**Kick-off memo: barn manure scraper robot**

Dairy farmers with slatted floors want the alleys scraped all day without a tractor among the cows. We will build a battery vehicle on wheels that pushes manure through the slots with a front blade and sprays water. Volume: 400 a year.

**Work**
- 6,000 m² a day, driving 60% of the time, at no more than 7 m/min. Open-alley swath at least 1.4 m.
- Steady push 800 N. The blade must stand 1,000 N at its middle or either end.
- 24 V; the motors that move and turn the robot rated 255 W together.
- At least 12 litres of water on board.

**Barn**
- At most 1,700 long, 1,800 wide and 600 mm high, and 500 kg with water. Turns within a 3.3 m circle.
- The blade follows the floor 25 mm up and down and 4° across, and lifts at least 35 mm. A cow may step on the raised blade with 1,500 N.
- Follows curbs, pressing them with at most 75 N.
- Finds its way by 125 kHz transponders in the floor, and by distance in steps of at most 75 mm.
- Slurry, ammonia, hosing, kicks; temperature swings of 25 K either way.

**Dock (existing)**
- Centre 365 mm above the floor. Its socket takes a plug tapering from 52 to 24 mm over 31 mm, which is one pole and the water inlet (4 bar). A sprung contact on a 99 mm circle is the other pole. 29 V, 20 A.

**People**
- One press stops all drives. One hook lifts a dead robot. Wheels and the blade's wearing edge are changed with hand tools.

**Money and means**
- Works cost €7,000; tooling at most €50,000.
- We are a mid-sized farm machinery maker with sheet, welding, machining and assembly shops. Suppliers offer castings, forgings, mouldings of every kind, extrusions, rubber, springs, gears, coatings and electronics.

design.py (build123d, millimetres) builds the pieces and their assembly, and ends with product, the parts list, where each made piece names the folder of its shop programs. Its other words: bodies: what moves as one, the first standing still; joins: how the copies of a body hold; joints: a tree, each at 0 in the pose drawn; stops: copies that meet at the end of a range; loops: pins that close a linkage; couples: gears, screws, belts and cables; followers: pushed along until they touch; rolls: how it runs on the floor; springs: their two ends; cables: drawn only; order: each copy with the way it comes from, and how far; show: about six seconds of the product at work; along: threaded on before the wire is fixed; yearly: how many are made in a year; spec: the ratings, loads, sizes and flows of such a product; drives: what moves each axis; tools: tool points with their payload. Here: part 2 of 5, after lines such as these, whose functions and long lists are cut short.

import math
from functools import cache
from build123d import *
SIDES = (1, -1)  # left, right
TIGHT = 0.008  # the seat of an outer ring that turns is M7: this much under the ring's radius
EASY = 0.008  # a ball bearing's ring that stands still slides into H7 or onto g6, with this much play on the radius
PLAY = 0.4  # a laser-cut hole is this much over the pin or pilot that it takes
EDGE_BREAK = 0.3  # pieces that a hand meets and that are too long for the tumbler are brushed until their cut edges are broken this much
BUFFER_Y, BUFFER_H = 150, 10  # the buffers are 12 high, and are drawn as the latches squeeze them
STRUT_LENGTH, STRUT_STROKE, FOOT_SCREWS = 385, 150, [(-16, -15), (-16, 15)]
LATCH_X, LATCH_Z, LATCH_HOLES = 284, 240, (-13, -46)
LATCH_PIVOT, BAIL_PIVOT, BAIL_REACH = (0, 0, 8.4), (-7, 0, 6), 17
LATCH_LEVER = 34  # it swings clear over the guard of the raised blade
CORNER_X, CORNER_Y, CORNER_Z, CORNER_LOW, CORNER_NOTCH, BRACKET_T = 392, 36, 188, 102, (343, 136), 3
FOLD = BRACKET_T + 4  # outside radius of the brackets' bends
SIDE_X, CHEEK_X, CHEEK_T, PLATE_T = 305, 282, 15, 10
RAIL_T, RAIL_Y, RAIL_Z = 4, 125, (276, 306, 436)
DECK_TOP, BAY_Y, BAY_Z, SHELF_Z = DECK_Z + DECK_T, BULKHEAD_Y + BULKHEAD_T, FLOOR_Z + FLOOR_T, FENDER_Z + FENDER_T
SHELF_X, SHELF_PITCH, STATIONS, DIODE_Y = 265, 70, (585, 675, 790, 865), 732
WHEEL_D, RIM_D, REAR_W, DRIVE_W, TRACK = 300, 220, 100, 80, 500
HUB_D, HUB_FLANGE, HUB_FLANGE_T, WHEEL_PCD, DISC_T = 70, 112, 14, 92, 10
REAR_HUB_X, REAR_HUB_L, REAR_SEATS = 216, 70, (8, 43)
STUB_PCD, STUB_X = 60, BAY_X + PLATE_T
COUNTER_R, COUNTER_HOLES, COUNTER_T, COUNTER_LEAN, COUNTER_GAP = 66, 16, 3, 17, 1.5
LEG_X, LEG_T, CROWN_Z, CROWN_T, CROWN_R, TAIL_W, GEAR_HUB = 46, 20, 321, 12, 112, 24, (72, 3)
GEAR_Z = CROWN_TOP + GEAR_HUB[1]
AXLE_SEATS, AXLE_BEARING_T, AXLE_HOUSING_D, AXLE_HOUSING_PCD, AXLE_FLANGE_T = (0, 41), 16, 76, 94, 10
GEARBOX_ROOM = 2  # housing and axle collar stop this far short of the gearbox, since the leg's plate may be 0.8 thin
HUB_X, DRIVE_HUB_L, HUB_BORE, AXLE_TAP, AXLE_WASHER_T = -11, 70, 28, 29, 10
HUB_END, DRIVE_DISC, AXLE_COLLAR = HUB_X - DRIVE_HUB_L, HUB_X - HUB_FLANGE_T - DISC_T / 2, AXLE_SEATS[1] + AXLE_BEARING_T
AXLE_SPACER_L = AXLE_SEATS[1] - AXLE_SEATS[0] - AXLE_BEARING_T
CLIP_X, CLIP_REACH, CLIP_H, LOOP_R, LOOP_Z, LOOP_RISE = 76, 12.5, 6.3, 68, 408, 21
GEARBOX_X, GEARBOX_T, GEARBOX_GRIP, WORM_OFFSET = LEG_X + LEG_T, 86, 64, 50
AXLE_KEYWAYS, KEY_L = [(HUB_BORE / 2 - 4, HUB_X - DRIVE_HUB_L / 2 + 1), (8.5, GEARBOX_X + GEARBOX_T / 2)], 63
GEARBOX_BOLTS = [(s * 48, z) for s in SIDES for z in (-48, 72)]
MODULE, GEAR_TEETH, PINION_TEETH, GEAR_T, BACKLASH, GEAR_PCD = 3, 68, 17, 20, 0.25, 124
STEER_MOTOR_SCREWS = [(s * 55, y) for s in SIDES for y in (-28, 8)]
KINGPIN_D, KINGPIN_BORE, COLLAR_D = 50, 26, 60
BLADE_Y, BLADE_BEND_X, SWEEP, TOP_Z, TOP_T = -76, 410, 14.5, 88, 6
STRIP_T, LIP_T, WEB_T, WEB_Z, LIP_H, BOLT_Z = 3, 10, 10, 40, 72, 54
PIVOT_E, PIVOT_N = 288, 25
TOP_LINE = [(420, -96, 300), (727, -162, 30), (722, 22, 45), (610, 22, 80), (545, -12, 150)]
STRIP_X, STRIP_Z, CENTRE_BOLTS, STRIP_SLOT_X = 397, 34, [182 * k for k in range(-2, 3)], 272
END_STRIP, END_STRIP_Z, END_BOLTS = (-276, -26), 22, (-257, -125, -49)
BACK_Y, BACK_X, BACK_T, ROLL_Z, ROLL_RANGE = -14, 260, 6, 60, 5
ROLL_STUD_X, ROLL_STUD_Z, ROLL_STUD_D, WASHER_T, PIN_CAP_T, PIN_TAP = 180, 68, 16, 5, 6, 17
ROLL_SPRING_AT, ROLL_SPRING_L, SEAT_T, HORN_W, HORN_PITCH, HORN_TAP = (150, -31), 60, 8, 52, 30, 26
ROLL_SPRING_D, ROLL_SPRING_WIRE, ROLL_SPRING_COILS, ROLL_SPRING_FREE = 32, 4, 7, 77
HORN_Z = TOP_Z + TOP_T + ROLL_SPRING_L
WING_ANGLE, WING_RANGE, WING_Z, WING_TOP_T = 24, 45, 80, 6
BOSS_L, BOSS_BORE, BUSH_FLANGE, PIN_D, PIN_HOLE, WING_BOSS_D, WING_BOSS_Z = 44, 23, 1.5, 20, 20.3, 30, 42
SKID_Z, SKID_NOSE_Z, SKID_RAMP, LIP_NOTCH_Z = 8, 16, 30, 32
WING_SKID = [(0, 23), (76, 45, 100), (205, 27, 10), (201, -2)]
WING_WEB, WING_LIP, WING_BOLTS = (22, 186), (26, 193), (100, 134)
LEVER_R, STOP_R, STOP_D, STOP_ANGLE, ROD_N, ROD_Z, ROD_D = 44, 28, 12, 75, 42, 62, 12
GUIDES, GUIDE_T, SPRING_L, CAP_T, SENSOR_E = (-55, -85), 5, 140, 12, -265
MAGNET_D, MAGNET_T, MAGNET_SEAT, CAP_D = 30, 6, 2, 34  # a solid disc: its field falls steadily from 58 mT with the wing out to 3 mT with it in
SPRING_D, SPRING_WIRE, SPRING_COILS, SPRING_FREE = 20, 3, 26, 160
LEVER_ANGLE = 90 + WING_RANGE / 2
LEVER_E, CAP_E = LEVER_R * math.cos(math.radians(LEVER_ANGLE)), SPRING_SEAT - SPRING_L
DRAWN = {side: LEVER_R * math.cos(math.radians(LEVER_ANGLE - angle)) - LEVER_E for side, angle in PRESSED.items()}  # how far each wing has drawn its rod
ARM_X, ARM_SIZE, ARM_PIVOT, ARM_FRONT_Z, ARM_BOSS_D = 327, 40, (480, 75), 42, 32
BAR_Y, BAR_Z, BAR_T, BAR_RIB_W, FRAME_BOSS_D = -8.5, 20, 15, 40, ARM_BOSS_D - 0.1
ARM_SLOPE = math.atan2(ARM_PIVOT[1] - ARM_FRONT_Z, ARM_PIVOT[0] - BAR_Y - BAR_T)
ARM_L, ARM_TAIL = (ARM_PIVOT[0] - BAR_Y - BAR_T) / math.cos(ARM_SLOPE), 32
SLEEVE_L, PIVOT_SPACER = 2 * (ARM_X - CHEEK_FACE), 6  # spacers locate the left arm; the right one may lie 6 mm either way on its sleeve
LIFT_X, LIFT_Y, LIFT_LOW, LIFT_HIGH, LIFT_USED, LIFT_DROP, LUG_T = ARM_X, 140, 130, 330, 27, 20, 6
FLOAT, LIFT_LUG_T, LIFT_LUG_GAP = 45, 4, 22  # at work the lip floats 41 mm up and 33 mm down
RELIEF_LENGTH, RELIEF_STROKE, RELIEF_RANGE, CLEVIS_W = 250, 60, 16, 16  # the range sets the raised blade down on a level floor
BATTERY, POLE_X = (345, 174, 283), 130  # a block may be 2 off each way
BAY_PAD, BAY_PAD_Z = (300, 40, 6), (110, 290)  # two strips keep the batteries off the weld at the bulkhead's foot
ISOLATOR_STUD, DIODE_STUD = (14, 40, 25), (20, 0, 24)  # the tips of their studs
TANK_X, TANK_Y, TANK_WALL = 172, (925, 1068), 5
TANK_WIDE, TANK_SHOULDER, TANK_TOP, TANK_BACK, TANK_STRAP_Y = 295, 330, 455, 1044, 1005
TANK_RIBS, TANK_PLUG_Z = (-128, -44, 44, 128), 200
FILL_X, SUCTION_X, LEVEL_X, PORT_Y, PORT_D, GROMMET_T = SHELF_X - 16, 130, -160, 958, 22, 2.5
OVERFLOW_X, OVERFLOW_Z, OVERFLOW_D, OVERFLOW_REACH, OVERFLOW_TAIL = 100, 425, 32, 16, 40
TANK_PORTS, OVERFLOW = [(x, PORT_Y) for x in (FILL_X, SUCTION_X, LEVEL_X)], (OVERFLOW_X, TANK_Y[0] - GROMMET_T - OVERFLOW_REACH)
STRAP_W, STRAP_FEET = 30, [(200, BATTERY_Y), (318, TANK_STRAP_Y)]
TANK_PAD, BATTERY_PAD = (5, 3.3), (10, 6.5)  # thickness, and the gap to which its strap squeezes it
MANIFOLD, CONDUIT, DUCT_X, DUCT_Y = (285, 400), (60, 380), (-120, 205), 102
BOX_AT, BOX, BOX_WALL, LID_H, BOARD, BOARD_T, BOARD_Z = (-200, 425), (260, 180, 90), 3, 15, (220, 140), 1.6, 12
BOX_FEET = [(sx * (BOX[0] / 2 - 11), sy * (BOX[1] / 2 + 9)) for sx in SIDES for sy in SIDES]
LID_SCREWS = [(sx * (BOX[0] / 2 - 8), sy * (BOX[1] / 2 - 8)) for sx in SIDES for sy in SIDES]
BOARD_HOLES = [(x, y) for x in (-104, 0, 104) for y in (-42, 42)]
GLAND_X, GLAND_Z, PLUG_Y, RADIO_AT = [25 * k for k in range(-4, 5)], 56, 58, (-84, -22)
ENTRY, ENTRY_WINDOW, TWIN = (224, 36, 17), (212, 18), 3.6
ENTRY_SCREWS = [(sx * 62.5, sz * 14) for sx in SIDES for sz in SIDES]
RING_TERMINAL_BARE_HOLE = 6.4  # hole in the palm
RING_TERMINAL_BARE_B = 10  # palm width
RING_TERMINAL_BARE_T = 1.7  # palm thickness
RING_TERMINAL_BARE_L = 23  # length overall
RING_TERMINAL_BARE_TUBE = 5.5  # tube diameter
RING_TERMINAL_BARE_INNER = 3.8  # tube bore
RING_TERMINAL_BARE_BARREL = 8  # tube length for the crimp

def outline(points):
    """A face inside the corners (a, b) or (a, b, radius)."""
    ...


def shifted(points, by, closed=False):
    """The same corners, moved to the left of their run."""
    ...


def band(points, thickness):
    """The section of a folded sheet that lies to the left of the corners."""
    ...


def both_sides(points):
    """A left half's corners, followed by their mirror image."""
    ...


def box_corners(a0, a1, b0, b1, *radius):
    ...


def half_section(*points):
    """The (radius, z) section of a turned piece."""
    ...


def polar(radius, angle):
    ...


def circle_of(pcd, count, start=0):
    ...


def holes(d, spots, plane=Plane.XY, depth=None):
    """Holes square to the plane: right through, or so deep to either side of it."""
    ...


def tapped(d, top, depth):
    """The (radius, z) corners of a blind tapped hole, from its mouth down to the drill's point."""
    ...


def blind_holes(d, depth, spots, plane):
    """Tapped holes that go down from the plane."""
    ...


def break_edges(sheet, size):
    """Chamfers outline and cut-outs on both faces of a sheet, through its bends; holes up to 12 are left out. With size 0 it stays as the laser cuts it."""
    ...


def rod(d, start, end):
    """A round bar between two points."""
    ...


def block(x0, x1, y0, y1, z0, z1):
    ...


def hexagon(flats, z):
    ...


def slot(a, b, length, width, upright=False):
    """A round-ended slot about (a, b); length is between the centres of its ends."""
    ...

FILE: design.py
def make_axle_housing():
    """The flange lies on the leg's inner face at z = 0. Both 6206 bearings slide into one 62 H7 bore, behind a 35 x 52 seal."""
    r, bore, end, mouth = AXLE_HOUSING_D / 2, 31 + EASY, HUB_X + 2 - LEG_X, LEG_T - GEARBOX_ROOM
    seat, clip = AXLE_SEATS[0] - LEG_X, AXLE_COLLAR - LEG_X
    with BuildPart() as housing:
        revolve(half_section((26.5, end), (r - 1, end), (r, end + 1), (r, -AXLE_FLANGE_T), (55, -AXLE_FLANGE_T), (56, 1 - AXLE_FLANGE_T), (56, 0), (r, 0), (r, mouth - 1), (r - 1, mouth),
                             (31.8, mouth), (bore, mouth - 1), (bore, seat), (26, seat), (26, end + 0.5)), Axis.Z)
        revolve(half_section(*box_corners(30, 32.5, clip, clip + 2.15)), Axis.Z, mode=Mode.SUBTRACT)  # DIN 472 groove
        holes(9, circle_of(AXLE_HOUSING_PCD, 4))
    return housing.part


def make_seal_sleeve():
    bore, length = HUB_BORE / 2 + 0.025, AXLE_SEATS[0] - HUB_X
    with BuildPart() as sleeve:
        revolve(half_section((bore, 0), (17, 0), (17.5, 1), (17.5, length - 1), (17, length), (bore, length)), Axis.Z)
    return sleeve.part


def make_axle_spacer():
    with BuildPart() as spacer:
        revolve(half_section(*box_corners(15.1, 19, 0, AXLE_SPACER_L)), Axis.Z)
    return spacer.part


def make_outer_spacer():
    """Lies between the outer rings, so that no push goes through the balls. It is a little shorter than the axle's spacer, and pinches nothing."""
    bore, r, length = 27.5, 30.9, AXLE_SPACER_L - 0.1
    with BuildPart() as spacer:
        revolve(half_section((bore, 0), (r - 0.5, 0), (r, 0.5), (r, length - 0.5), (r - 0.5, length), (bore, length)), Axis.Z)
    return spacer.part


def make_drive_axle():
    """30 k6, with DIN 6885 keyways 8 x 7 for the hub and the gearbox. Its end bolt draws hub, sleeve and bearings against the collar; in the gearbox it is free endwise."""
    r, start, step, end = HUB_BORE / 2, HUB_END + 1, AXLE_SEATS[0] + 1, GEARBOX_X + GEARBOX_T
    with BuildPart() as axle:
        revolve(half_section(*[(x, -z) for x, z in tapped(12, -start, AXLE_TAP)[::-1]], (r - 0.5, start), (r, start + 0.5), (r, step), (14.5, step), (15.005, step + 1), (15.005, AXLE_COLLAR),
                             (18, AXLE_COLLAR), (18, GEARBOX_X - GEARBOX_ROOM), (12.5, GEARBOX_X - GEARBOX_ROOM), (12.5, end - 0.5), (12, end), (0, end)), Axis.Z)
        for floor, z in AXLE_KEYWAYS:
            extrude(Plane.YZ.offset(floor) * slot(0, z, KEY_L - 8, 8, True), 10, mode=Mode.SUBTRACT)
    return axle.part


def make_axle_washer():
    """Thick, since it bridges the hub's bore under the end bolt."""
    with BuildPart() as washer:
        add(rod(42, (0, 0, 0), (0, 0, AXLE_WASHER_T)))
        holes(13, [(0, 0)])
    return washer.part


def make_drive_hub():
    r, bore, face = HUB_D / 2, HUB_BORE / 2 + 0.02, HUB_X - HUB_FLANGE_T
    with BuildPart() as hub:
        revolve(half_section((bore + 0.5, HUB_END), (r - 1, HUB_END), (r, HUB_END + 1), (r, face), (HUB_FLANGE / 2, face), (HUB_FLANGE / 2, HUB_X), (bore + 0.5, HUB_X), (bore, HUB_X - 0.5), (bore, HUB_END + 0.5)), Axis.Z)
        add(block(0, HUB_BORE / 2 + 3.3, -4, 4, HUB_END, HUB_X), mode=Mode.SUBTRACT)  # DIN 6885 keyway 8 x 7
        holes(8, circle_of(WHEEL_PCD, 6))
    return hub.part


# Rear wheels
def make_stub_axle():
    """The flange lies on the rear cheek at z = 0; the hub's two 6205 bearings slide onto its 25 g6 seat, up to the shoulder."""
    r, (seat, clip) = 12.5 - EASY, (REAR_HUB_X - STUB_X + z for z in (REAR_SEATS[0], REAR_SEATS[1] + 15))
    with BuildPart() as stub:
        revolve(half_section((0, -8), (14.5, -8), (15, -7.5), (15, 0), (40, 0), (40, 9), (39, 10), (16, 10), (16, seat - 1), (15.5, seat), (r, seat), (r, clip + 4), (11.5, clip + 5), (0, clip + 5)), Axis.Z)
        revolve(half_section(*box_corners(11.95, 15, clip, clip + 1.3)), Axis.Z, mode=Mode.SUBTRACT)  # DIN 471 groove
        holes(9, circle_of(STUB_PCD, 6))
    return stub.part


def make_rear_hub():
    r, clip = HUB_D / 2, REAR_SEATS[1] + 15
    with BuildPart() as hub:
        revolve(half_section((23.5, 0), (HUB_FLANGE / 2, 0), (HUB_FLANGE / 2, HUB_FLANGE_T), (r, HUB_FLANGE_T), (r, REAR_HUB_L - 1), (r - 1, REAR_HUB_L), (26.6, REAR_HUB_L), (26 - TIGHT, REAR_HUB_L - 1), (26 - TIGHT, REAR_SEATS[0]), (23.5, REAR_SEATS[0])), Axis.Z)
        revolve(half_section(*box_corners(25, 27.5, clip, clip + 2.15)), Axis.Z, mode=Mode.SUBTRACT)  # DIN 472 groove
        holes(8, circle_of(WHEEL_PCD, 6))
        holes(5, circle_of(WHEEL_PCD, 3, 30))
    return hub.part


def make_bearing_spacer():
    """Its collar keeps it in the middle of the hub's bore until the stub comes through."""
    bore, r, collar, length = 12.6, 16, 25.5, REAR_SEATS[1] - REAR_SEATS[0] - 15
    with BuildPart() as spacer:
        revolve(half_section((bore + 0.5, 0), (r, 0), (r, length - 7), (collar, length - 7), (collar, length - 4), (r, length - 4), (r, length), (bore + 0.5, length), (bore, length - 0.5), (bore, 0.5)), Axis.Z)
    return spacer.part


def make_counter_disc():
    with BuildPart() as disc:
        add(rod(2 * COUNTER_R + 24, (0, 0, 0), (0, 0, COUNTER_T)))
        holes(72, [(0, 0)])
        holes(5.5, circle_of(WHEEL_PCD, 3, 30))
        holes(14, circle_of(2 * COUNTER_R, COUNTER_HOLES))  # 59 mm of travel from hole to hole
    return disc.part


# Push frame
def make_push_arm():
    """Box section 40 x 40 x 3; the origin is its pivot, and it runs along -y."""
    half = ARM_SIZE / 2
    with BuildPart() as arm:
        extrude(Plane.XZ.offset(-ARM_TAIL) * outline(box_corners(-half, half, -half, half, 5)), ARM_L + 2 * ARM_TAIL)
        extrude(Plane.XZ.offset(-ARM_TAIL) * outline(box_corners(3 - half, half - 3, 3 - half, half - 3, 2)), ARM_L + 2 * ARM_TAIL, mode=Mode.SUBTRACT)
        split(bisect_by=Plane((0, -ARM_L, 0), z_dir=(0, math.cos(ARM_SLOPE), -math.sin(ARM_SLOPE))))
        holes(ARM_BOSS_D, [(0, 0)], Plane.YZ)
        holes(16, [(0, -CONDUIT[0])], Plane.XY.offset(half), 5)  # the wing's cable runs inside
        holes(16, [(-CONDUIT[1], 0)], Plane.YZ)
        chamfer(arm.faces().sort_by(Axis.Y)[-1].edges(), EDGE_BREAK)  # the open end
    return arm.part


def make_cross_bar(edge=EDGE_BREAK):
    """Its two horns reach up under the guard, and carry the springs that level the blade."""
    low, swing, (spring, _) = BAR_Z, ROLL_STUD_X * math.sin(math.radians(ROLL_RANGE)), ROLL_SPRING_AT
    inner, outer = spring - HORN_W / 2, spring + HORN_W / 2
    with BuildPart() as bar:
        extrude(outline(both_sides([(ARM_X + 22, low, 3), (ARM_X + 22, low + 44, 3), (240, low + 44, 15), (ROLL_STUD_X + 28, 106, 12), (outer, 106, 6), (outer, HORN_Z), (inner, HORN_Z), (inner, 94, 12)])), BAR_T)
        holes(FRAME_BOSS_D + PLAY, [(0, ROLL_Z)])
        extrude([slot(s * (ROLL_STUD_X - 0.7), ROLL_STUD_Z, 2 * swing - 2.6, ROLL_STUD_D + 3, True) for s in SIDES], BAR_T, mode=Mode.SUBTRACT)
        blind_holes(6, HORN_TAP, [(s * spring + k * HORN_PITCH / 2, -BAR_T / 2) for s in SIDES for k in SIDES], Plane((0, HORN_Z, 0), x_dir=(1, 0, 0), z_dir=(0, 1, 0)))
        break_edges(bar, edge)
    return bar.part


def horn_screws():
    """As seen from the spring's axis."""
    return [(k * HORN_PITCH / 2, BAR_Y + BAR_T / 2 - ROLL_SPRING_AT[1]) for k in SIDES]


def make_spring_plate():
    """The origin lies on the spring's axis; its two screws draw the spring down to its fitted length."""
    r, back = ROLL_SPRING_D / 2, BAR_Y + BAR_T - ROLL_SPRING_AT[1]
    with BuildPart() as plate:
        extrude(outline([(r - 2, -r, 12), (HORN_W / 2, back - BAR_T, 10), (HORN_W / 2, back, 3), (-HORN_W / 2, back, 3), (-HORN_W / 2, back - BAR_T, 10), (2 - r, -r, 12)]), TOP_T)
        holes(6, [(0, 0)])
        holes(6.6, horn_screws())
    return plate.part


def make_spring_seat():
    with BuildPart() as seat:
        add(rod(ROLL_SPRING_D - 2 * ROLL_SPRING_WIRE - 2, (0, 0, 0), (0, 0, SEAT_T)))
        holes(6.6, [(0, 0)])
    return seat.part


def make_roll_spring():
    """The pair presses with 250 N each, and levels the blade with 11 N m a degree: 5 kg on one wing leaves it clear of the floor."""
    with BuildPart() as spring:
        revolve(half_section(*box_corners(ROLL_SPRING_D / 2 - ROLL_SPRING_WIRE, ROLL_SPRING_D / 2, 0, ROLL_SPRING_L)), Axis.Z)
    return spring.part


def make_bar_rib(edge=EDGE_BREAK):
    """Stiffens the cross bar against a push on one end of the blade; welded to both arms, it carries a side load round the corners."""
    end = ARM_X - ARM_SIZE / 2
    with BuildPart() as rib:
        extrude(outline(box_corners(-end, end, 0, BAR_RIB_W)), PLATE_T)
        break_edges(rib, edge)
    return rib.part


def boss_section(outside):
    """The bore is reamed after welding."""
    a, b = BOSS_BORE / 2, outside / 2
    return half_section((a + 0.5, 0), (b - 0.5, 0), (b, 0.5), (b, BOSS_L - 0.5), (b - 0.5, BOSS_L), (a + 0.5, BOSS_L), (a, BOSS_L - 0.5), (a, 0.5))


def make_frame_boss():
    with BuildPart() as boss:
        revolve(boss_section(FRAME_BOSS_D), Axis.Z)
    return boss.part


def make_pivot_sleeve():
    with BuildPart() as sleeve:
        revolve(half_section((6.25, 0), (9.5, 0), (9.97, 0.8), (9.97, SLEEVE_L - 0.8), (9.5, SLEEVE_L), (6.25, SLEEVE_L)), Axis.Z)
    return sleeve.part


def make_lift_lug():
    """A pair straddles the actuator's rod. Its pin lifts by the top of the slot, and at work stands midway, so that the blade floats."""
    foot = ARM_PIVOT[1] - (ARM_PIVOT[0] - LIFT_Y) * math.tan(ARM_SLOPE) + ARM_SIZE / 2 / math.cos(ARM_SLOPE) - LIFT_LOW
    with BuildPart() as lug:
        extrude(outline([*[(y, foot + y * math.tan(ARM_SLOPE)) for y in (-20, 20)], (12, 14, 10), (-12, 14, 10)]), LIFT_LUG_T)
        extrude(slot(0, -FLOAT / 2 - 0.25, FLOAT, 8.5, True), LIFT_LUG_T, mode=Mode.SUBTRACT)
    return lug.part


# Blade
E_WAY, N_WAY = Vector(polar(1, -SWEEP)), Vector(polar(1, 90 - SWEEP))
U_WAY, V_WAY = Vector(polar(1, WING_ANGLE - 90)), Vector(polar(1, WING_ANGLE))  # along the wing, and outward from it
PIVOT = Vector(BLADE_BEND_X, BLADE_Y) + E_WAY * PIVOT_E + N_WAY * PIVOT_N
WEB_Y, WEB_N = BLADE_Y + STRIP_T + LIP_T, STRIP_T + LIP_T - PIVOT_N
WING_V = WING_BOSS_D / 2


def sided(v, side):
    """A point or direction of the left side, on this side."""
    v = Vector(v)
    return Vector(side * v.X, v.Y, v.Z)


def on_end(e, n, z=0):
    return PIVOT + E_WAY * e + N_WAY * n + Vector(0, 0, z)


def on_wing(u, v, z=0):
    return PIVOT + U_WAY * u + V_WAY * v + Vector(0, 0, z)


def plan_of(*points):
    return [(s * p.X, p.Y) for p in points for s in SIDES]


def make_blade_top(edge=EDGE_BREAK):
    with BuildPart() as top:
        extrude(outline(both_sides(TOP_LINE)), TOP_T)
        holes(PIN_HOLE, plan_of(PIVOT))
        holes(STOP_D + PLAY, plan_of(on_end(*polar(STOP_R, STOP_ANGLE))))
        holes(6, plan_of(Vector(ROLL_SPRING_AT)))
        break_edges(top, edge)
    return top.part


def make_blade_web(edge=EDGE_BREAK):
    """Tapped M10; the bolts clamp rubber, so they are drawn up to 8 N m only."""
    bend, end = BLADE_BEND_X + (STRIP_T + LIP_T) * math.tan(math.radians(SWEEP / 2)), on_end(-30, WEB_N)
    with BuildPart() as web:
        extrude(Pos(0, 0, WEB_Z) * band(both_sides([(-end.X, end.Y), (-bend, WEB_Y, 10)]), WEB_T), TOP_Z - WEB_Z)
        holes(10, [(x, BOLT_Z) for x in CENTRE_BOLTS], Plane.XZ)
        for side in SIDES:
            for e in END_BOLTS:
                holes(10, [(0, 0)], Plane(sided(on_end(e, WEB_N, BOLT_Z), side), z_dir=sided(N_WAY, side)), 10)
        break_edges(web, edge)
    return web.part


def make_blade_back():
    with BuildPart() as back:
        extrude(outline([(-BACK_X, 34, 10), (BACK_X, 34, 10), (BACK_X, TOP_Z), (-BACK_X, TOP_Z)]), BACK_T)
        holes(PIN_HOLE, [(0, ROLL_Z)])
        holes(ROLL_STUD_D + PIN_HOLE - PIN_D, [(s * ROLL_STUD_X, ROLL_STUD_Z) for s in SIDES])
    return back.part


def make_blade_gusset():
    """Ties the back plate to the web; the middle pair carries the roll pin."""
    with BuildPart() as gusset:
        extrude(outline(box_corners(WEB_Y + WEB_T, BACK_Y - BACK_T, WEB_Z + 4, TOP_Z)), BACK_T)
    return gusset.part


def pin_section(d, length, *bore):
    r = d / 2 - 0.03
    return half_section((0, 0), (r - 0.5, 0), (r, 0.5), (r, length - 1), (r - 0.6, length), *(bore or [(0, length)]))


ROLL_PIN_Y = WEB_Y + WEB_T + 5  # stops short of the middle bolt's tip
STUD_CAP_Y, WING_CAP_Z = BAR_Y + BAR_T + WASHER_T + 0.5, WING_BOSS_Z - BUSH_FLANGE - 0.1


def make_roll_pin():
    """Takes no pull: the two studs hold the blade on."""
    with BuildPart() as pin:
        revolve(pin_section(PIN_D, BACK_Y + BOSS_L + 2 * BUSH_FLANGE + 1 - ROLL_PIN_Y), Axis.Z)
    return pin.part


def make_roll_stud():
    """A push of 1000 N on the blade's end presses the near stud's washer with 2.3 kN, and pulls the far stud's cap with 1.3 kN."""
    length = STUD_CAP_Y - BACK_Y + BACK_T
    with BuildPart() as stud:
        revolve(pin_section(ROLL_STUD_D, length, *tapped(8, length, PIN_TAP)), Axis.Z)
    return stud.part


def make_wing_pin():
    length = TOP_Z + TOP_T - WING_CAP_Z
    with BuildPart() as pin:
        revolve(pin_section(PIN_D, length, *tapped(8, length, PIN_TAP)), Axis.Z)
    return pin.part


def make_pin_cap():
    """Screwed to the end of a roll stud or a wing pin."""
    with BuildPart() as cap:
        add(rod(WING_BOSS_D, (0, 0, 0), (0, 0, PIN_CAP_T)))
        with Locations((0, 0, PIN_CAP_T)):
            CounterSinkHole(4.5, 9, counter_sink_angle=90)
    return cap.part


def make_stop_pin():
    with BuildPart() as pin:
        add(rod(STOP_D, (0, 0, 0), (0, 0, TOP_Z + TOP_T - WING_Z)))
    return pin.part


def make_slide_washer():
    with BuildPart() as washer:
        add(rod(36, (0, 0, 0), (0, 0, WASHER_T)))
        holes(ROLL_STUD_D + PLAY, [(0, 0)])
    return washer.part


def make_centre_strip(edge=EDGE_BREAK):
    with BuildPart() as strip:
        extrude(outline(box_corners(-STRIP_X, STRIP_X, STRIP_Z, LIP_H, 1)), STRIP_T)
        extrude([slot(x, BOLT_Z, 10, 10.5) for x in CENTRE_BOLTS] + [slot(s * STRIP_SLOT_X, BOLT_Z - 4, 11, 6, True) for s in SIDES], STRIP_T, mode=Mode.SUBTRACT)
        break_edges(strip, edge)
    return strip.part


def make_end_strip():
    with BuildPart() as strip:
        extrude(outline(box_corners(*END_STRIP, END_STRIP_Z, LIP_H, 1)), STRIP_T)
        extrude([slot(e, BOLT_Z, 10, 10.5) for e in END_BOLTS], STRIP_T, mode=Mode.SUBTRACT)
        extrude(outline([(-90, LIP_H + 1), (-84, LIP_H - 5), (-78, LIP_H + 1)]), STRIP_T, mode=Mode.SUBTRACT)  # marks the outer end
    return strip.part


def make_wing_strip():
    with BuildPart() as strip:
        extrude(outline(box_corners(WING_LIP[0] + 8, WING_LIP[1] - 12, END_STRIP_Z + 4, LIP_H + 2, 1)), STRIP_T)
        extrude([slot(u, BOLT_Z, 10, 10.5) for u in WING_BOLTS], STRIP_T, mode=Mode.SUBTRACT)
    return strip.part


def wear_slots(places):
    """Upright slots by which a worn lip is let down."""
    return [slot(a, BOLT_Z + 3, 6, 10.5, True) for a in places]


def make_centre_lip():
    with BuildPart() as lip:
        extrude(outline(both_sides([(BLADE_BEND_X, 0), (BLADE_BEND_X, WEB_Z + 4), (STRIP_X, WEB_Z + 4), (STRIP_X, LIP_H + 2)])), LIP_T)
        extrude(wear_slots(CENTRE_BOLTS), LIP_T, mode=Mode.SUBTRACT)
    return lip.part


def make_end_lip():
    inner, outer = END_STRIP
    with BuildPart() as lip:
        extrude(outline([(1 - PIVOT_E, 0), (-4, 0), (-4, LIP_NOTCH_Z), (outer + 4, LIP_NOTCH_Z), (outer + 4, LIP_H + 2), (inner, LIP_H + 2), (inner, WEB_Z + 4), (1 - PIVOT_E, WEB_Z + 4)]), LIP_T)
        extrude(wear_slots(END_BOLTS), LIP_T, mode=Mode.SUBTRACT)
    return lip.part


def make_wing_lip():
    with BuildPart() as lip:
        extrude(outline([(-6, 0), (WING_LIP[1], 0), (WING_LIP[1], WING_Z - 4), (WING_LIP[0], WING_Z - 4), (WING_LIP[0], LIP_NOTCH_Z), (-6, LIP_NOTCH_Z)]), LIP_T)
        extrude(wear_slots(WING_BOLTS), LIP_T, mode=Mode.SUBTRACT)
    return lip.part


def make_wing_boss():
    with BuildPart() as boss:
        revolve(boss_section(WING_BOSS_D), Axis.Z)
    return boss.part


def make_wing_top():
    """x runs along the wing, y outward. Its tail carries the rod's pin and the arc slot that stops the wing both ways."""
    turn = 90 - WING_ANGLE - SWEEP
    skid = shifted(WING_SKID, -1)
    with BuildPart() as top:
        extrude(outline([(*polar(46, turn + 52), 8), *skid[1:3], (skid[3][0], 0, 2), (22, 0, 6), (18, -21, 14), (-24, -21, 14), (*polar(58, turn + 132), 10), (*polar(62, turn + 100), 14)]), WING_TOP_T)
        holes(WING_BOSS_D + PLAY, [(0, 0)])
        holes(6, [polar(LEVER_R, turn + LEVER_ANGLE)])
        with BuildSketch():
            SlotArc(Edge.make_circle(STOP_R, start_angle=turn + STOP_ANGLE + 0.5, end_angle=turn + STOP_ANGLE + WING_RANGE - 0.5), STOP_D + 0.5)
        extrude(amount=WING_TOP_T, mode=Mode.SUBTRACT)
    return top.part


def make_wing_web():
    with BuildPart() as web:
        extrude(outline(box_corners(*WING_WEB, WEB_Z, WING_Z)), WEB_T)
        holes(10, [(u, BOLT_Z) for u in WING_BOLTS])
    return web.part


def make_left_wing_skid():
    """Runs along the curb and wraps the wing's nose. Its lower edge ramps up to the nose, and so climbs a raised slat."""
    back, nose, rise = Vector(WING_SKID[1][:2]), Vector(WING_SKID[2][:2]), SKID_NOSE_Z - SKID_Z
    way, crest = (nose - back).normalized(), -14
    side = Plane(nose, x_dir=way, z_dir=way.cross(Vector(0, 0, 1)))
    with BuildPart() as skid:
        extrude(band(WING_SKID, -BRACKET_T), WING_Z - SKID_Z)
        extrude(side * outline([(crest - rise / math.tan(math.radians(SKID_RAMP)), 0), (20, 0), (20, rise), (crest, rise)]), 50, both=True, mode=Mode.SUBTRACT)
    return skid.part


def make_right_wing_skid():
    return mirror(make_left_wing_skid(), Plane.XZ)

def make_rod_guide():
    with BuildPart() as guide:
        extrude(outline([(-16, -16, 10), (16, -16, 10), (24, TOP_Z - ROD_Z), (-24, TOP_Z - ROD_Z)]), GUIDE_T)
        holes(14, [(0, 0)])
    return guide.part


def make_rod_head():
    """The wing's pin runs in the cross slot; the rod is welded into the fork."""
    with BuildPart() as head:
        extrude(outline([(11, -14, 5), (11, 14, 5), (-27, 14, 3), (-27, 6.2), (-13, 6.2), (-13, -6.2), (-27, -6.2), (-27, -14, 3)]), GUIDE_T)
        extrude(slot(0, 0, 6, 8 + PLAY, True), GUIDE_T, mode=Mode.SUBTRACT)
    return head.part


ROD_L = LEVER_E - 13 - CAP_E + CAP_T - 0.5  # ends short of the magnet


def make_wing_rod():
    """The far end is threaded M12."""
    r = ROD_D / 2
    with BuildPart() as wing_rod:
        revolve(half_section((0, 0), (r - 0.5, 0), (r, 0.5), (r, ROD_L - 1.2), (r - 1.2, ROD_L), (0, ROD_L)), Axis.Z)
    return wing_rod.part


def make_spring_cap():
    """Tapped M12; the spring bears on one face, and the sensor's magnet is glued into a recess in the other."""
    r, seat = CAP_D / 2, MAGNET_D / 2 + 0.3
    with BuildPart() as cap:
        revolve(half_section((ROD_D / 2, 0), (seat, 0), (seat, 0.3 - MAGNET_SEAT), (seat + 0.3, -MAGNET_SEAT), (r - 0.3, -MAGNET_SEAT), (r, 0.3 - MAGNET_SEAT), (r, CAP_T - 0.5), (r - 0.5, CAP_T), (ROD_D / 2, CAP_T)), Axis.Z)
    return cap.part


def spring_section(side):
    """Both sides have the same spring. It pushes with 110 to 300 N, which is 22 to 60 N at the wing's tip."""
    return half_section(*box_corners(SPRING_D / 2 - SPRING_WIRE, SPRING_D / 2, 0, SPRING_L - DRAWN[side]))


def make_left_spring():
    with BuildPart() as spring:
        revolve(spring_section(1), Axis.Z)
    return spring.part


def make_right_spring():
    with BuildPart() as spring:
        revolve(spring_section(-1), Axis.Z)
    return spring.part


def make_sensor_bracket():
    with BuildPart() as bracket:
        extrude(outline([(-22, -24, 10), (22, -24, 10), (22, TOP_Z - ROD_Z), (-22, TOP_Z - ROD_Z)]), BRACKET_T)
        holes(30.5, [(0, 0)])
    return bracket.part


# Tank and straps
def creases(part):
    """The edges at which two faces meet at an angle."""
    normals = {}
    for face in part.faces():
        for edge in face.edges():
            normals.setdefault(edge, []).append(face.normal_at(edge @ 0.5))
    return ShapeList(edge for edge, sides in normals.items() if sides[0].dot(sides[-1]) < 0.9)


def swelling(plane, base, rise, wall):
    """A rib or pad whose sides lean in at 45 degrees."""
    return [plane.offset(z - wall) * outline(shifted(base, z + wall * math.tan(math.pi / 8), True)) for z in (-3, rise)]


def tank_body(wall):
    """The tank's outside, or with a wall the water in it."""
    front, rear = TANK_Y
    across = both_sides([(TANK_X, BAY_Z, 16), (TANK_X, TANK_SHOULDER, 8), (TANK_WIDE, TANK_SHOULDER, 16), (TANK_WIDE, TANK_TOP, 16)])
    along = [(front, 0), (rear, 0), (rear, 268, 20), (TANK_BACK, 294, 20), (TANK_BACK, 500), (front, 500)]
    ribs = [(Plane((0, rear, 0), x_dir=(-1, 0, 0), z_dir=(0, 1, 0)), box_corners(x - 27, x + 27, 81, 256, 22), 14) for x in TANK_RIBS]
    pad = (Plane.XY.offset(TANK_TOP), box_corners(-70, 70, front + 16, TANK_STRAP_Y - STRAP_W / 2 + 2.7, 16), 8)  # its slope bears against the strap
    with BuildPart() as body:
        extrude(Plane.XZ.offset(-900) * outline(shifted(across, wall, True)), -200)
        extrude(Plane.YZ * outline(shifted(along, wall, True)), 400, both=True, mode=Mode.INTERSECT)
        fillet(creases(body.part), 8 - wall)
        for plane, base, rise in (*ribs, pad):
            loft(swelling(plane, base, rise, wall), ruled=True)
            fillet(creases(body.part).group_by(Axis(plane.origin, plane.z_dir))[-1], 8 - wall)
            fillet(creases(body.part), 6 + wall)
    return body.part


@cache
def make_tank():
    with BuildPart() as tank:
        add(tank_body(0))
        add(tank_body(TANK_WALL), mode=Mode.SUBTRACT)
        holes(PORT_D, TANK_PORTS, Plane.XY.offset(TANK_TOP), 12)
        holes(PORT_D, [(0, TANK_PLUG_Z)], Plane.XZ.offset(-TANK_Y[1]), 12)
        holes(OVERFLOW_D, [(OVERFLOW_X, OVERFLOW_Z)], Plane.XZ.offset(-TANK_Y[0]), 12)
    return tank.part


def hat(half, height, foot):
    """The section of a strap that stands on both fenders."""
    return band(both_sides([(foot + 14, 0), (half, 0, FOLD), (half, height, FOLD - BRACKET_T)]), -BRACKET_T)


def make_battery_strap():
    with BuildPart() as strap:
        extrude(Plane.XZ * hat(BATTERY[0] / 2 + BATTERY_PAD[1], BAY_Z + BATTERY[2] + BATTERY_PAD[1] - SHELF_Z, STRAP_FEET[0][0]), 25, both=True)
        holes(6.6, [(s * STRAP_FEET[0][0], 0) for s in SIDES])
    return strap.part


def make_tank_strap():
    with BuildPart() as strap:
        extrude(Plane.XZ * hat(TANK_WIDE + TANK_PAD[1], TANK_TOP + TANK_PAD[1] - SHELF_Z, STRAP_FEET[1][0]), STRAP_W / 2, both=True)
        holes(6.6, [(s * STRAP_FEET[1][0], 0) for s in SIDES])
    return strap.part


def make_control_board():
    with BuildPart() as board:
        extrude(outline(box_corners(-BOARD[0] / 2, BOARD[0] / 2, -BOARD[1] / 2, BOARD[1] / 2)), BOARD_T)
        holes(3.2, BOARD_HOLES)
        holes(4.5, [(GLAND_X[k] + s * TWIN, PLUG_Y) for k in (1, 2) for s in SIDES])  # pins of the two XT60 power sockets
    return board.part


# Bought units
@cache
def make_wheel_centre(width, offset):
    """A steel disc in a band: pilot 70, six M8 on a 92 circle."""
    r, half = RIM_D / 2, width / 2
    with BuildPart() as centre:
        revolve(half_section((HUB_D / 2 + 0.05, offset - DISC_T / 2), (r - 9, offset - DISC_T / 2, 6), (r - 7, -half), (r, -half), (r, half), (r - 7, half), (r - 9, offset + DISC_T / 2, 6), (HUB_D / 2 + 0.05, offset + DISC_T / 2)), Axis.Z)
        holes(9, circle_of(WHEEL_PCD, 6))
    return centre.part


def tyre_section(width):
    return half_section((RIM_D / 2, -width / 2), (WHEEL_D / 2, 3 - width / 2, 10), (WHEEL_D / 2, width / 2 - 3, 10), (RIM_D / 2, width / 2))


def make_rear_tyre():
    with BuildPart() as tyre:
        revolve(tyre_section(REAR_W), Axis.Z)
        for z in (-27, -9, 9, 27):
            revolve(half_section(*box_corners(WHEEL_D / 2 - 6, WHEEL_D, z - 2.5, z + 2.5)), Axis.Z, mode=Mode.SUBTRACT)
    return tyre.part


def make_drive_tyre():
    with BuildPart() as tyre:
        revolve(tyre_section(DRIVE_W), Axis.Z)
        add([Rot(0, 0, 20 * k + 5 * side) * Pos(0, 0, side * 28) * block(WHEEL_D / 2 - 8, WHEEL_D / 2 + 2, -5, 5, -22, 22) for k in range(18) for side in SIDES], mode=Mode.SUBTRACT)
    return tyre.part


def make_drive_gearmotor():
    """Worm box, spur stage, motor, and the cap over brake and encoder; the origin is the axle on its inner face."""
    mid = GEARBOX_T / 2
    with BuildPart() as unit:
        extrude(outline(box_corners(-60, 60, -60, 86, 12)), GEARBOX_T)
        for d, start, end in ((84, 60, 90), (76, 90, 186), (79, 180, 188), (70, 188, 226)):
            add(rod(d, (start, WORM_OFFSET, mid), (end, WORM_OFFSET, mid)))
        extrude(Plane.XZ.offset(-WORM_OFFSET - 30) * outline(box_corners(104, 150, mid - 20, mid + 20, 5)), -24)  # terminal box
        for z in (0, GEARBOX_T):
            revolve(half_section(*box_corners(34, 46, z - 3, z + 3)), Axis.Z, mode=Mode.SUBTRACT)
        holes(42, [(0, 0)])
        add(rod(61, (0, 0, mid - 15.05), (0, 0, mid + 15.05)), mode=Mode.SUBTRACT)
        holes(9, GEARBOX_BOLTS)
        holes(15, GEARBOX_BOLTS, Plane.XY.offset(GEARBOX_T), GEARBOX_T - GEARBOX_GRIP)
    return unit.part


def make_drive_output():
    """The hollow shaft, which its worm wheel's hub locates in the box."""
    with BuildPart() as shaft:
        revolve(half_section(*box_corners(12.52, 20.95, 0, GEARBOX_T)), Axis.Z)
        revolve(half_section(*box_corners(20, 30, GEARBOX_T / 2 - 15, GEARBOX_T / 2 + 15)), Axis.Z)
        add(block(0, 15.8, -4, 4, 0, GEARBOX_T), mode=Mode.SUBTRACT)
    return shaft.part


def make_steering_gearmotor():
    """The foot lies on the deck at z = 0, with its pilot in the deck's hole."""
    with BuildPart() as unit:
        extrude(outline(box_corners(-66, 66, -42, 20, 8)), 10)
        extrude(outline(box_corners(-44, 44, -42, 88, 14)), 78)
        add(rod(60.6, (0, 0, -8), (0, 0, 0)))
        add(rod(64, (0, 0, 78), (0, 0, 83)))
        for d, start, end in ((70, 44, 66), (63, 66, 176), (58, 176, 204)):
            add(rod(d, (start, 55, 42), (end, 55, 42)))
        holes(25.1, [(0, 0)], depth=60)
        holes(9, STEER_MOTOR_SCREWS)
    return unit.part


PINION_Z = GEAR_Z - 1


def make_steering_output():
    seat, clip = PINION_Z + GEAR_T + 2 - DECK_TOP, PINION_Z - DECK_TOP
    with BuildPart() as shaft:
        revolve(half_section((0, clip - 4), (9, clip - 4), (9, clip - 1.3), (8.5, clip - 1.3), (8.5, clip), (9, clip), (9, seat), (12.5, seat), (12.5, 59.9), (0, 59.9)), Axis.Z)
        extrude(Plane.YZ.offset(5.5) * slot(0, (seat + clip) / 2, 14, 6, True), 5, mode=Mode.SUBTRACT)
    return shaft.part


def make_actuator():
    """The rear pin runs along y through the origin, the rod points to +z, the motor lies at -x."""
    with BuildPart() as case:
        extrude(Pos(0, 0, 34) * slot(-18, 0, 36, 40), 30)
        add([rod(33, (0, 0, 64), (0, 0, 136)), rod(34, (-36, 0, 64), (-36, 0, 124))])
        extrude(Plane.XZ * outline([(-10, -10, 9), (10, -10, 9), (10, 34), (-10, 34)]), 10, both=True)
        add([block(-11, 11, -3.3, 3.3, -11, 32), rod(20.2, (0, 0, 44), (0, 0, 136))], mode=Mode.SUBTRACT)
        holes(8.1, [(0, 0)], Plane.XZ)
    return case.part


def make_actuator_rod():
    eye = LIFT_HIGH - LIFT_LOW
    with BuildPart() as ram:
        add(rod(20, (0, 0, 90), (0, 0, eye + 10)))
        holes(8.1, [(0, eye)], Plane.XZ)
    return ram.part


def make_clevis_pin(width):
    groove = -width - 0.4
    with BuildPart() as pin:
        revolve(half_section((0, 2.5), (6, 2.5), (6, 0), (4, 0), (4, groove), (3, groove), (3, groove - 0.75), (4, groove - 0.75), (4, -width - 3), (3.3, -width - 4), (0, -width - 4)), Axis.Z)
    return pin.part


def make_strut_tube():
    with BuildPart() as tube:
        add(rod(18, (20, 0, 0), (212, 0, 0)))
        add(rod(8.2, (26, 0, 0), (212, 0, 0)), mode=Mode.SUBTRACT)
        extrude(slot(6, 0, 12, 16), 5, both=True)
        add(rod(12, (14, 0, 0), (20, 0, 0)))
        holes(8.1, [(0, 0)])
    return tube.part


def make_strut_rod():
    with BuildPart() as ram:
        add(rod(8, (STRUT_STROKE + 28 - STRUT_LENGTH, 0, 0), (-8, 0, 0)))
        extrude(slot(-6, 0, 12, 16), 5, both=True)
        holes(8.1, [(0, 0)])
    return ram.part


def clevis(way):
    """A DIN 71752 fork G 8 x 16 about its pin, with its thread this way along x."""
    half = CLEVIS_W / 2
    with BuildPart() as fork:
        extrude(outline([(-10 * way, -half, 6), (24 * way, -half), (24 * way, half), (-10 * way, half, 6)]), half, both=True)
        add(rod(14, (24 * way, 0, 0), (32 * way, 0, 0)))
        extrude(outline(box_corners(-16, 16, -10, 10)), 4, both=True, mode=Mode.SUBTRACT)
        holes(8.1, [(0, 0)])
    return fork.part


def make_relief_tube():
    mouth = RELIEF_LENGTH - RELIEF_STROKE - 35
    with BuildPart() as tube:
        add(clevis(1))
        add(rod(23, (32, 0, 0), (mouth, 0, 0)))
        add(rod(10.2, (38, 0, 0), (mouth, 0, 0)), mode=Mode.SUBTRACT)
    return tube.part


def make_relief_rod():
    """It stands fully out, against its own end stop, so it is pinned in without force."""
    with BuildPart() as ram:
        add(clevis(-1))
        add(rod(10, (RELIEF_STROKE + 40 - RELIEF_LENGTH, 0, 0), (-32, 0, 0)))
    return ram.part


def make_shoulder_screw():
    with BuildPart() as screw:
        revolve(half_section((0, 21.5), (6.5, 21.5), (6.5, 16), (4, 16), (4, 0), (3, 0), (3, -11), (0, -11)), Axis.Z)
        extrude(hexagon(4, 18), 4, mode=Mode.SUBTRACT)
    return screw.part


def make_latch_base():
    with BuildPart() as base:
        extrude(outline(box_corners(LATCH_HOLES[1] - 7, 5, -7.1, 7.1, 3)), 1.2)
        extrude(Plane.XZ * outline([(-5, 0), (5, 0), (5, 13.4, 5), (-5, 13.4, 5)]), 7.1, both=True)
        add(block(-6, 6, -5.9, 5.9, 1.2, 15), mode=Mode.SUBTRACT)
        add(rod(3, (0, -9, LATCH_PIVOT[2]), (0, 9, LATCH_PIVOT[2])))
        holes(4.3, [(x, 0) for x in LATCH_HOLES])
    return base.part


def make_latch_lever():
    tip = -LATCH_LEVER
    with BuildPart() as lever:
        extrude(Plane.XZ * outline([(6.6, 2, 6), (6.6, 15, 6), (tip + 7, 15), (tip, 17.4), (tip, 16), (tip + 10, 11), (-9, 2.5, 3)]), 8.5, both=True)
        extrude(Plane.XZ * outline([(8, 0), (8, 16), (0, 16), (0, 13.8), (tip + 7, 13.8), (tip - 1, 15), (tip - 1, 0)]), 7.3, both=True, mode=Mode.SUBTRACT)
        holes(3.1, [LATCH_PIVOT[::2], BAIL_PIVOT[::2]], Plane.XZ)
        holes(8.5, [(LATCH_HOLES[0], 0)])
    return lever.part


def make_latch_bail():
    x, _, z = BAIL_PIVOT
    with BuildPart() as bail:
        with BuildLine():
            path = FilletPolyline((x - 1.5, -11, z), (BAIL_REACH + 1.5, -11, z), (BAIL_REACH + 1.5, 11, z), (x - 1.5, 11, z), radius=3.9)
        with BuildSketch(Plane((x - 1.5, -11, z), z_dir=(1, 0, 0))):
            Circle(1.5)
        sweep(path=path)
        add([rod(2.9, (x, side * 7.3, z), (x, side * 11, z)) for side in SIDES])
    return bail.part


def make_battery():
    length, width, height = BATTERY
    with BuildPart() as battery:
        extrude(outline(box_corners(1 - length / 2, length / 2 - 1, -width / 2, width / 2, 8)), height - 30)
        extrude(Pos(0, 0, height - 30) * outline(box_corners(-length / 2, length / 2, -width / 2, width / 2, 10)), 30)
        fillet(battery.edges().group_by(Axis.Z)[-1], 5)
        add([rod(20, (x, 0, height), (x, 0, height + 18)) for x in (POLE_X, -POLE_X)])
    return battery.part


def foot_plate(half_length, spots):
    face = outline(box_corners(-SHELF_PITCH / 2 - 8, SHELF_PITCH / 2 + 8, -half_length, half_length, 5))
    return face.cut(*[Pos(s * SHELF_PITCH / 2, y) * Face(Wire.make_circle(2.75)) for s in SIDES for y in spots])


def make_pump():
    half = (STATIONS[1] - STATIONS[0]) / 2
    with BuildPart() as pump:
        extrude(foot_plate(half + 10, (half, -half)), 4)
        add(rod(54, (0, -60, 30), (0, 35, 30)))
        extrude(Plane.XZ.offset(-35) * outline(box_corners(-27, 27, 3, 62, 10)), -42)
        add([rod(10, (0, 77, 30), (0, 95, 30)), rod(10, (0, 56, 62), (0, 56, 78))])
    return pump.part


def make_filter():
    with BuildPart() as strainer:
        extrude(foot_plate(14, (0,)), 4)
        revolve(half_section((0, 4), (22, 4), (22, 42), (25, 42), (25, 54), (18, 66), (5, 66), (5, 82), (0, 82)), Axis.Z)
        add(rod(10, (0, 0, 30), (0, -40, 30)))
    return strainer.part


def make_fill_valve():
    with BuildPart() as valve:
        extrude(foot_plate(16, (0,)), 4)
        extrude(Pos(0, 0, 4) * outline(box_corners(-26, 26, -16, 16, 6)), 30)
        add(rod(28, (0, 16, 20), (0, 44, 20)))  # coil
        add([rod(10, (x, 0, 34), (x, 0, 52)) for x in (16, -16)])
    return valve.part


def make_manifold():
    """Inlet on top, two outlets forward and two rearward."""
    with BuildPart() as manifold:
        extrude(foot_plate(12, (0,)), 4)
        extrude(Pos(0, 0, 4) * outline(box_corners(-25, 25, -12, 12, 4)), 22)
        add([rod(8, (x, -26, 14), (x, 26, 14)) for x in (14, -14)] + [rod(10, (0, 0, 26), (0, 0, 40))])
    return manifold.part


def make_contactor():
    with BuildPart() as contactor:
        extrude(foot_plate(18, (0,)), 4)
        add(rod(52, (0, 0, 4), (0, 0, 56)))
        add([rod(10, (x, 0, 56), (x, 0, 72)) for x in (15, -15)])
    return contactor.part


def make_isolator():
    """The inboard pole breaks the battery's lead, and the outboard one the dock's."""
    x, y, z = ISOLATOR_STUD
    with BuildPart() as isolator:
        extrude(foot_plate(28, (0,)), 4)
        extrude(Pos(0, 0, 4) * outline(box_corners(-27, 27, -28, 28, 8)), 46)
        add(rod(40, (0, 0, 50), (0, 0, 58)))
        extrude(Pos(0, 0, 58) * slot(0, 0, 36, 12, True), 16)
        add([rod(8, (s * x, -y, z), (s * x, y, z)) for s in SIDES])
    return isolator.part


def make_blocking_diode():
    """The anode is the outboard stud. Its insulated base gives 12 W to the fender at 20 A."""
    x, y, z = DIODE_STUD
    with BuildPart() as diode:
        extrude(foot_plate(11, (0,)), 4)
        extrude(Pos(0, 0, 4) * outline(box_corners(-27, 27, -11, 11, 3)), 10)
        add([rod(6, (s * x, y, 14), (s * x, y, z)) for s in SIDES])
    return diode.part


def make_fuse_holder():
    with BuildPart() as holder:
        extrude(foot_plate(14, (0,)), 4)
        extrude(Pos(0, 0, 4) * outline(box_corners(-16, 16, -34, 34, 5)), 32)
    return holder.part


def make_control_box():
    """Its two windows let the leads in with their plugs on."""
    (length, width, height), wall, (reach, half) = BOX, BOX_WALL, (size / 2 for size in ENTRY_WINDOW)
    with BuildPart() as box:
        extrude(outline(box_corners(-length / 2, length / 2, -width / 2, width / 2, 8)), height - LID_H)
        extrude([slot(x, 0, 2 * abs(y), 18, True) for x, y in BOX_FEET[::2]], wall)
        extrude(Pos(0, 0, wall) * outline(box_corners(wall - length / 2, length / 2 - wall, wall - width / 2, width / 2 - wall, 5)), height, mode=Mode.SUBTRACT)
        add([rod(12, (x, y, wall), (x, y, height - LID_H)) for x, y in LID_SCREWS] + [rod(7, (x, y, wall), (x, y, BOARD_Z)) for x, y in BOARD_HOLES])
        holes(4, LID_SCREWS, Plane.XY.offset(height - LID_H), 14)
        holes(3, BOARD_HOLES, Plane.XY.offset(BOARD_Z), 8)
        holes(5.5, BOX_FEET)
        extrude(Plane.XZ * outline(box_corners(-reach, reach, GLAND_Z - half, GLAND_Z + half, 4)), width, both=True, mode=Mode.SUBTRACT)
        holes(4.5, [(x, GLAND_Z + z) for x, z in ENTRY_SCREWS], Plane.XZ)
    return box.part


def make_box_lid():
    (length, width, _), wall = BOX, BOX_WALL
    with BuildPart() as lid:
        extrude(outline(box_corners(-length / 2, length / 2, -width / 2, width / 2, 8)), LID_H)
        fillet(lid.edges().group_by(Axis.Z)[-1], 2.5)
        extrude(outline(box_corners(wall - length / 2, length / 2 - wall, wall - width / 2, width / 2 - wall, 5)), LID_H - wall, mode=Mode.SUBTRACT)
        add([rod(12, (x, y, 0), (x, y, LID_H - wall)) for x, y in LID_SCREWS])
        holes(4.5, LID_SCREWS)
    return lid.part


def make_entry_frame(leads, twins=()):
    """Its two halves close round the slit grommets, which are drawn as one with them"""
    length, height, depth = ENTRY
    with BuildPart() as frame:
        extrude(outline(box_corners(-length / 2, length / 2, -height / 2, height / 2, 4)), depth)
        add([block(x - 10, x + 10, -9, 9, depth - 2, depth) for x in GLAND_X], mode=Mode.SUBTRACT)
        for k, (x, d) in enumerate(zip(GLAND_X, leads)):
            holes(d + 0.1, [(x + s * TWIN, 0) for s in (SIDES if k in twins else [0])])
        holes(4.5, ENTRY_SCREWS)
    return frame.part


@cache
def make_gland():
    with BuildPart() as gland:
        revolve(half_section((0, -9), (10, -9), (10, 8), (11.8, 8), (11.8, 19), (9, 24), (0, 24)), Axis.Z)
        extrude(hexagon(24, 0), 5.5)
        holes(6.1, [(0, 0)])
    return gland.part


def make_kingpin_grommet():
    """Slit; it holds the motor's cable fast in the kingpin, so that the cable isn't twisted there."""
    with BuildPart() as grommet:
        revolve(half_section((4.05, -18), (KINGPIN_BORE / 2 - 1, -18), (KINGPIN_BORE / 2, -16), (KINGPIN_BORE / 2, 0), (18, 0), (18, 2, 1), (4.05, 2)), Axis.Z)
    return grommet.part


def make_grease_nipple():
    with BuildPart() as nipple:
        revolve(half_section((0, -5.5), (3, -5.5), (3, 3), (2.45, 4.4), (2.45, 5.8), (3.25, 6.8), (3.25, 7.9), (1.6, 10.5), (0, 10.5)), Axis.Z)
        extrude(hexagon(7, 0), 3)
    return nipple.part


def make_ring_terminal_bare_lug():
    end = RING_TERMINAL_BARE_L - RING_TERMINAL_BARE_B / 2
    with BuildPart() as lug:
        with BuildSketch():
            Circle(RING_TERMINAL_BARE_B / 2)
            with Locations((RING_TERMINAL_BARE_B / 4, 0)):
                Rectangle(RING_TERMINAL_BARE_B / 2 + 0.2, RING_TERMINAL_BARE_B)
            Circle(RING_TERMINAL_BARE_HOLE / 2, mode=Mode.SUBTRACT)
        extrude(amount=RING_TERMINAL_BARE_T)
        with BuildSketch(Plane.YZ.offset(RING_TERMINAL_BARE_B / 2)):  # the flat palm opens into the tube
            with Locations((0, RING_TERMINAL_BARE_T / 2)):
                RectangleRounded(RING_TERMINAL_BARE_B, RING_TERMINAL_BARE_T, 0.2 * RING_TERMINAL_BARE_T)
        with BuildSketch(Plane.YZ.offset(end - RING_TERMINAL_BARE_BARREL)):
            with Locations((0, RING_TERMINAL_BARE_TUBE / 2)):
                RectangleRounded(RING_TERMINAL_BARE_TUBE, RING_TERMINAL_BARE_TUBE, RING_TERMINAL_BARE_TUBE / 2 - 0.02)  # as good as round
        loft()
        with BuildSketch(Plane.YZ.offset(end - RING_TERMINAL_BARE_BARREL)):
            with Locations((0, RING_TERMINAL_BARE_TUBE / 2)):
                Circle(RING_TERMINAL_BARE_TUBE / 2)
        extrude(amount=RING_TERMINAL_BARE_BARREL)
        with BuildSketch(Plane.YZ.offset(end)):
            with Locations((0, RING_TERMINAL_BARE_TUBE / 2)):
                Circle(RING_TERMINAL_BARE_INNER / 2)
        extrude(amount=-RING_TERMINAL_BARE_BARREL, mode=Mode.SUBTRACT)
        with Locations((end - RING_TERMINAL_BARE_BARREL + 1.3, 0, RING_TERMINAL_BARE_TUBE)):
            Cylinder(0.8, RING_TERMINAL_BARE_TUBE, mode=Mode.SUBTRACT)  # to see that the wire is home
    return lug.part


def make_inlet_strainer():
    """Its rubber rim is pushed into the cone's mouth. The mesh on its cage is left out"""
    with BuildPart() as strainer:
        revolve(half_section((3.5, -30), (6, -30), (6, 0), (9.4, 0), (9.7, 1), (9.7, 3), (5, 3), (5, -29), (3.5, -29)), Axis.Z)
        extrude(Plane.XZ * slot(0, -15, 18, 6, True), 7, both=True, mode=Mode.SUBTRACT)
    return strainer.part


@cache
def make_nozzle():
    """A bayonet cap with its jet, on a G1/4 holder with a hose tail."""
    with BuildPart() as nozzle:
        revolve(half_section((0, -28), (4, -28), (4, -12), (6.58, -12), (6.58, 0), (11, 0), (11, 16), (8, 20), (4.5, 20), (4.5, 25), (2, 27), (0, 27)), Axis.Z)
        add(block(-2, 2, -13, 13, 3, 15))
        add([rod(4, (0, 0, -28), (0, 0, 22)), rod(1, (0, 0, 22), (0, 0, 27))], mode=Mode.SUBTRACT)  # 0.75 l/min at 3 bar
    return nozzle.part


STEM = (7, -15), (8.6, -11), (8, -10.2), (8, 0)  # the barbed end that is pushed into a tank grommet


@cache
def make_hose_elbow(reach, barbed=True):
    """A reach beyond its stem is a dip tube."""
    with BuildPart() as elbow:
        revolve(half_section((0, 0), (0, -15), *STEM) if barbed else half_section(*box_corners(0, 8, -reach, 0)), Axis.Z)
        add(rod(10, (0, 0, -reach), (0, 0, 0)))
        extrude(hexagon(20, 0), 20)
        add(rod(10, (0, 0, 12), (28, 0, 12)))
        add([rod(6, (0, 0, -reach), (0, 0, 15)), rod(6, (0, 0, 12), (28, 0, 12))], mode=Mode.SUBTRACT)
    return elbow.part


def make_overflow_elbow():
    """Its 16 bore passes all that the 6 bore of the inlet lets in at 4 bar, with 0.02 bar in the tank."""
    more, reach = (OVERFLOW_D - PORT_D) / 2, OVERFLOW_REACH
    with BuildPart() as elbow:
        revolve(half_section((0, -15), *[(r + more, z) for r, z in STEM], (15, 0), (15, reach + 12, 4), (0, reach + 12)), Axis.Z)
        add(rod(20, (0, 0, reach), (OVERFLOW_TAIL, 0, reach)))
        add([rod(19, (0, 0, -15), (0, 0, reach + 9)), rod(16, (0, 0, reach), (OVERFLOW_TAIL, 0, reach))], mode=Mode.SUBTRACT)
    return elbow.part


@cache
def make_tank_grommet(port):
    """A fitting's stem squeezes its wall from 3.4 to 3."""
    r = port / 2
    with BuildPart() as grommet:
        revolve(half_section((r - 3.4, -TANK_WALL - 2.5), (r - 0.5, -TANK_WALL - 2.5), (r + 1, -TANK_WALL), (r, -TANK_WALL), (r, 0), (r + 2, 0), (r + 2, GROMMET_T, 1), (r - 3.4, GROMMET_T)), Axis.Z)
    return grommet.part


def make_pad(half, leg, width, thickness, gap):
    """A strip stuck round the inside of a strap, whose top lies at z = 0."""
    with BuildPart() as pad:
        extrude(Plane.XZ * band(both_sides([(half + gap, -leg), (half + gap, 0, FOLD - BRACKET_T)]), thickness), width / 2, both=True)
    return pad.part


def make_bay_pad():
    length, width, thickness = BAY_PAD
    with BuildPart() as pad:
        extrude(outline(box_corners(-length / 2, length / 2, -width / 2, width / 2)), thickness)
    return pad.part


def make_trunking():
    with BuildPart() as duct:
        for wall, mode in ((0, Mode.ADD), (2, Mode.SUBTRACT)):
            extrude(Plane.YZ.offset(DUCT_X[0]) * outline(box_corners(wall - 30, 30 - wall, wall, 40 - wall, 3 - wall)), DUCT_X[1] - DUCT_X[0], mode=mode)
        add([block(*DUCT_X, side * 30 - 0.6, side * 30 + 0.6, 31, 32) for side in SIDES], mode=Mode.SUBTRACT)  # the lid's edge
    return duct.part


def make_cable_clip():
    """The cable runs along y."""
    with BuildPart() as clip:
        add(rod(2 * CLIP_H, (0, -6, CLIP_H), (0, 6, CLIP_H)))
        extrude(outline([(-1, -6), (CLIP_REACH + 6, -6, 5), (CLIP_REACH + 6, 6, 5), (-1, 6)]), 1.8)
        holes(8.1, [(0, CLIP_H)], Plane.XZ)
        holes(5.3, [(CLIP_REACH, 0)])
    return clip.part


def make_tank_plug():
    with BuildPart() as plug:
        revolve(half_section((0, -15), *STEM, (16, 0), (19, 3), (19, 8), (16, 8), (16, 4), (0, 4)), Axis.Z)
        add(block(-16.5, 16.5, -1.5, 1.5, 4, 8))
    return plug.part


def make_level_switch():
    with BuildPart() as switch:
        revolve(half_section((0, -70), (6.5, -70), (6.5, -45), (4, -45), (4, -15), *STEM, (0, 0)), Axis.Z)
        extrude(hexagon(21, 0), 8)
    return switch.part


def make_antenna():
    with BuildPart() as antenna:
        revolve(half_section((0, -14), (6, -14), (6, 0), (19, 0), (19, 40, 4), (0, 40)), Axis.Z)
    return antenna.part


def make_aerial():
    with BuildPart() as aerial:
        revolve(half_section((0, -12), (6, -12), (6, RAIL_T), (9, RAIL_T), (9, 10), (6, 34, 4), (0, 34)), Axis.Z)
    return aerial.part


@cache
def make_sensor(d, length):
    """A threaded barrel whose face lies at z = 0."""
    with BuildPart() as sensor:
        revolve(half_section((0, 0), (d / 2, 0), (d / 2, length - 4), (d / 2 - 2, length), (0, length)), Axis.Z)
    return sensor.part


def make_wing_magnet():
    with BuildPart() as magnet:
        add(rod(MAGNET_D, (0, 0, 0), (0, 0, MAGNET_T)))
    return magnet.part


def make_button():
    with BuildPart() as button:
        revolve(half_section((0, -28), (7, -28), (7, -15), (8, -15), (8, 0), (9, 0), (9, 1), (8, 2), (6.3, 2), (6.3, 1.2), (5.8, 1.2), (5.8, 2.3), (0, 2.3)), Axis.Z)
    return button.part


def make_grommet():
    with BuildPart() as grommet:
        revolve(half_section((3, -5), (8, -5), (9, -3), (8, -3), (8, 0), (11, 0), (11, 2.5, 2), (3, 2.5)), Axis.Z)
    return grommet.part


def make_buffer():
    with BuildPart() as buffer:
        revolve(half_section((0, 0), (10, 0), (8.5, BUFFER_H, 1), (0, BUFFER_H)), Axis.Z)
    return buffer.part


# Standard parts. Seals and bushes have the sizes that pressing in gives them
KEY_SIZES = {3: 2.5, 4: 3, 5: 4, 6: 5, 8: 6, 10: 8}


def shank(d, length):
    return (0, -length), (d / 2 - 0.5, -length), (d / 2, 0.5 - length), (d / 2, 0)


@cache
def make_cap_screw(d, length):
    head = {4: 7, 5: 8.5, 6: 10, 8: 13, 10: 16}[d] / 2
    with BuildPart() as screw:
        revolve(half_section(*shank(d, length), (head, 0), (head, 0.9 * d), (head - 0.1 * d, d), (0, d)), Axis.Z)
        extrude(hexagon(KEY_SIZES[d], 0.45 * d), d, mode=Mode.SUBTRACT)
    return screw.part
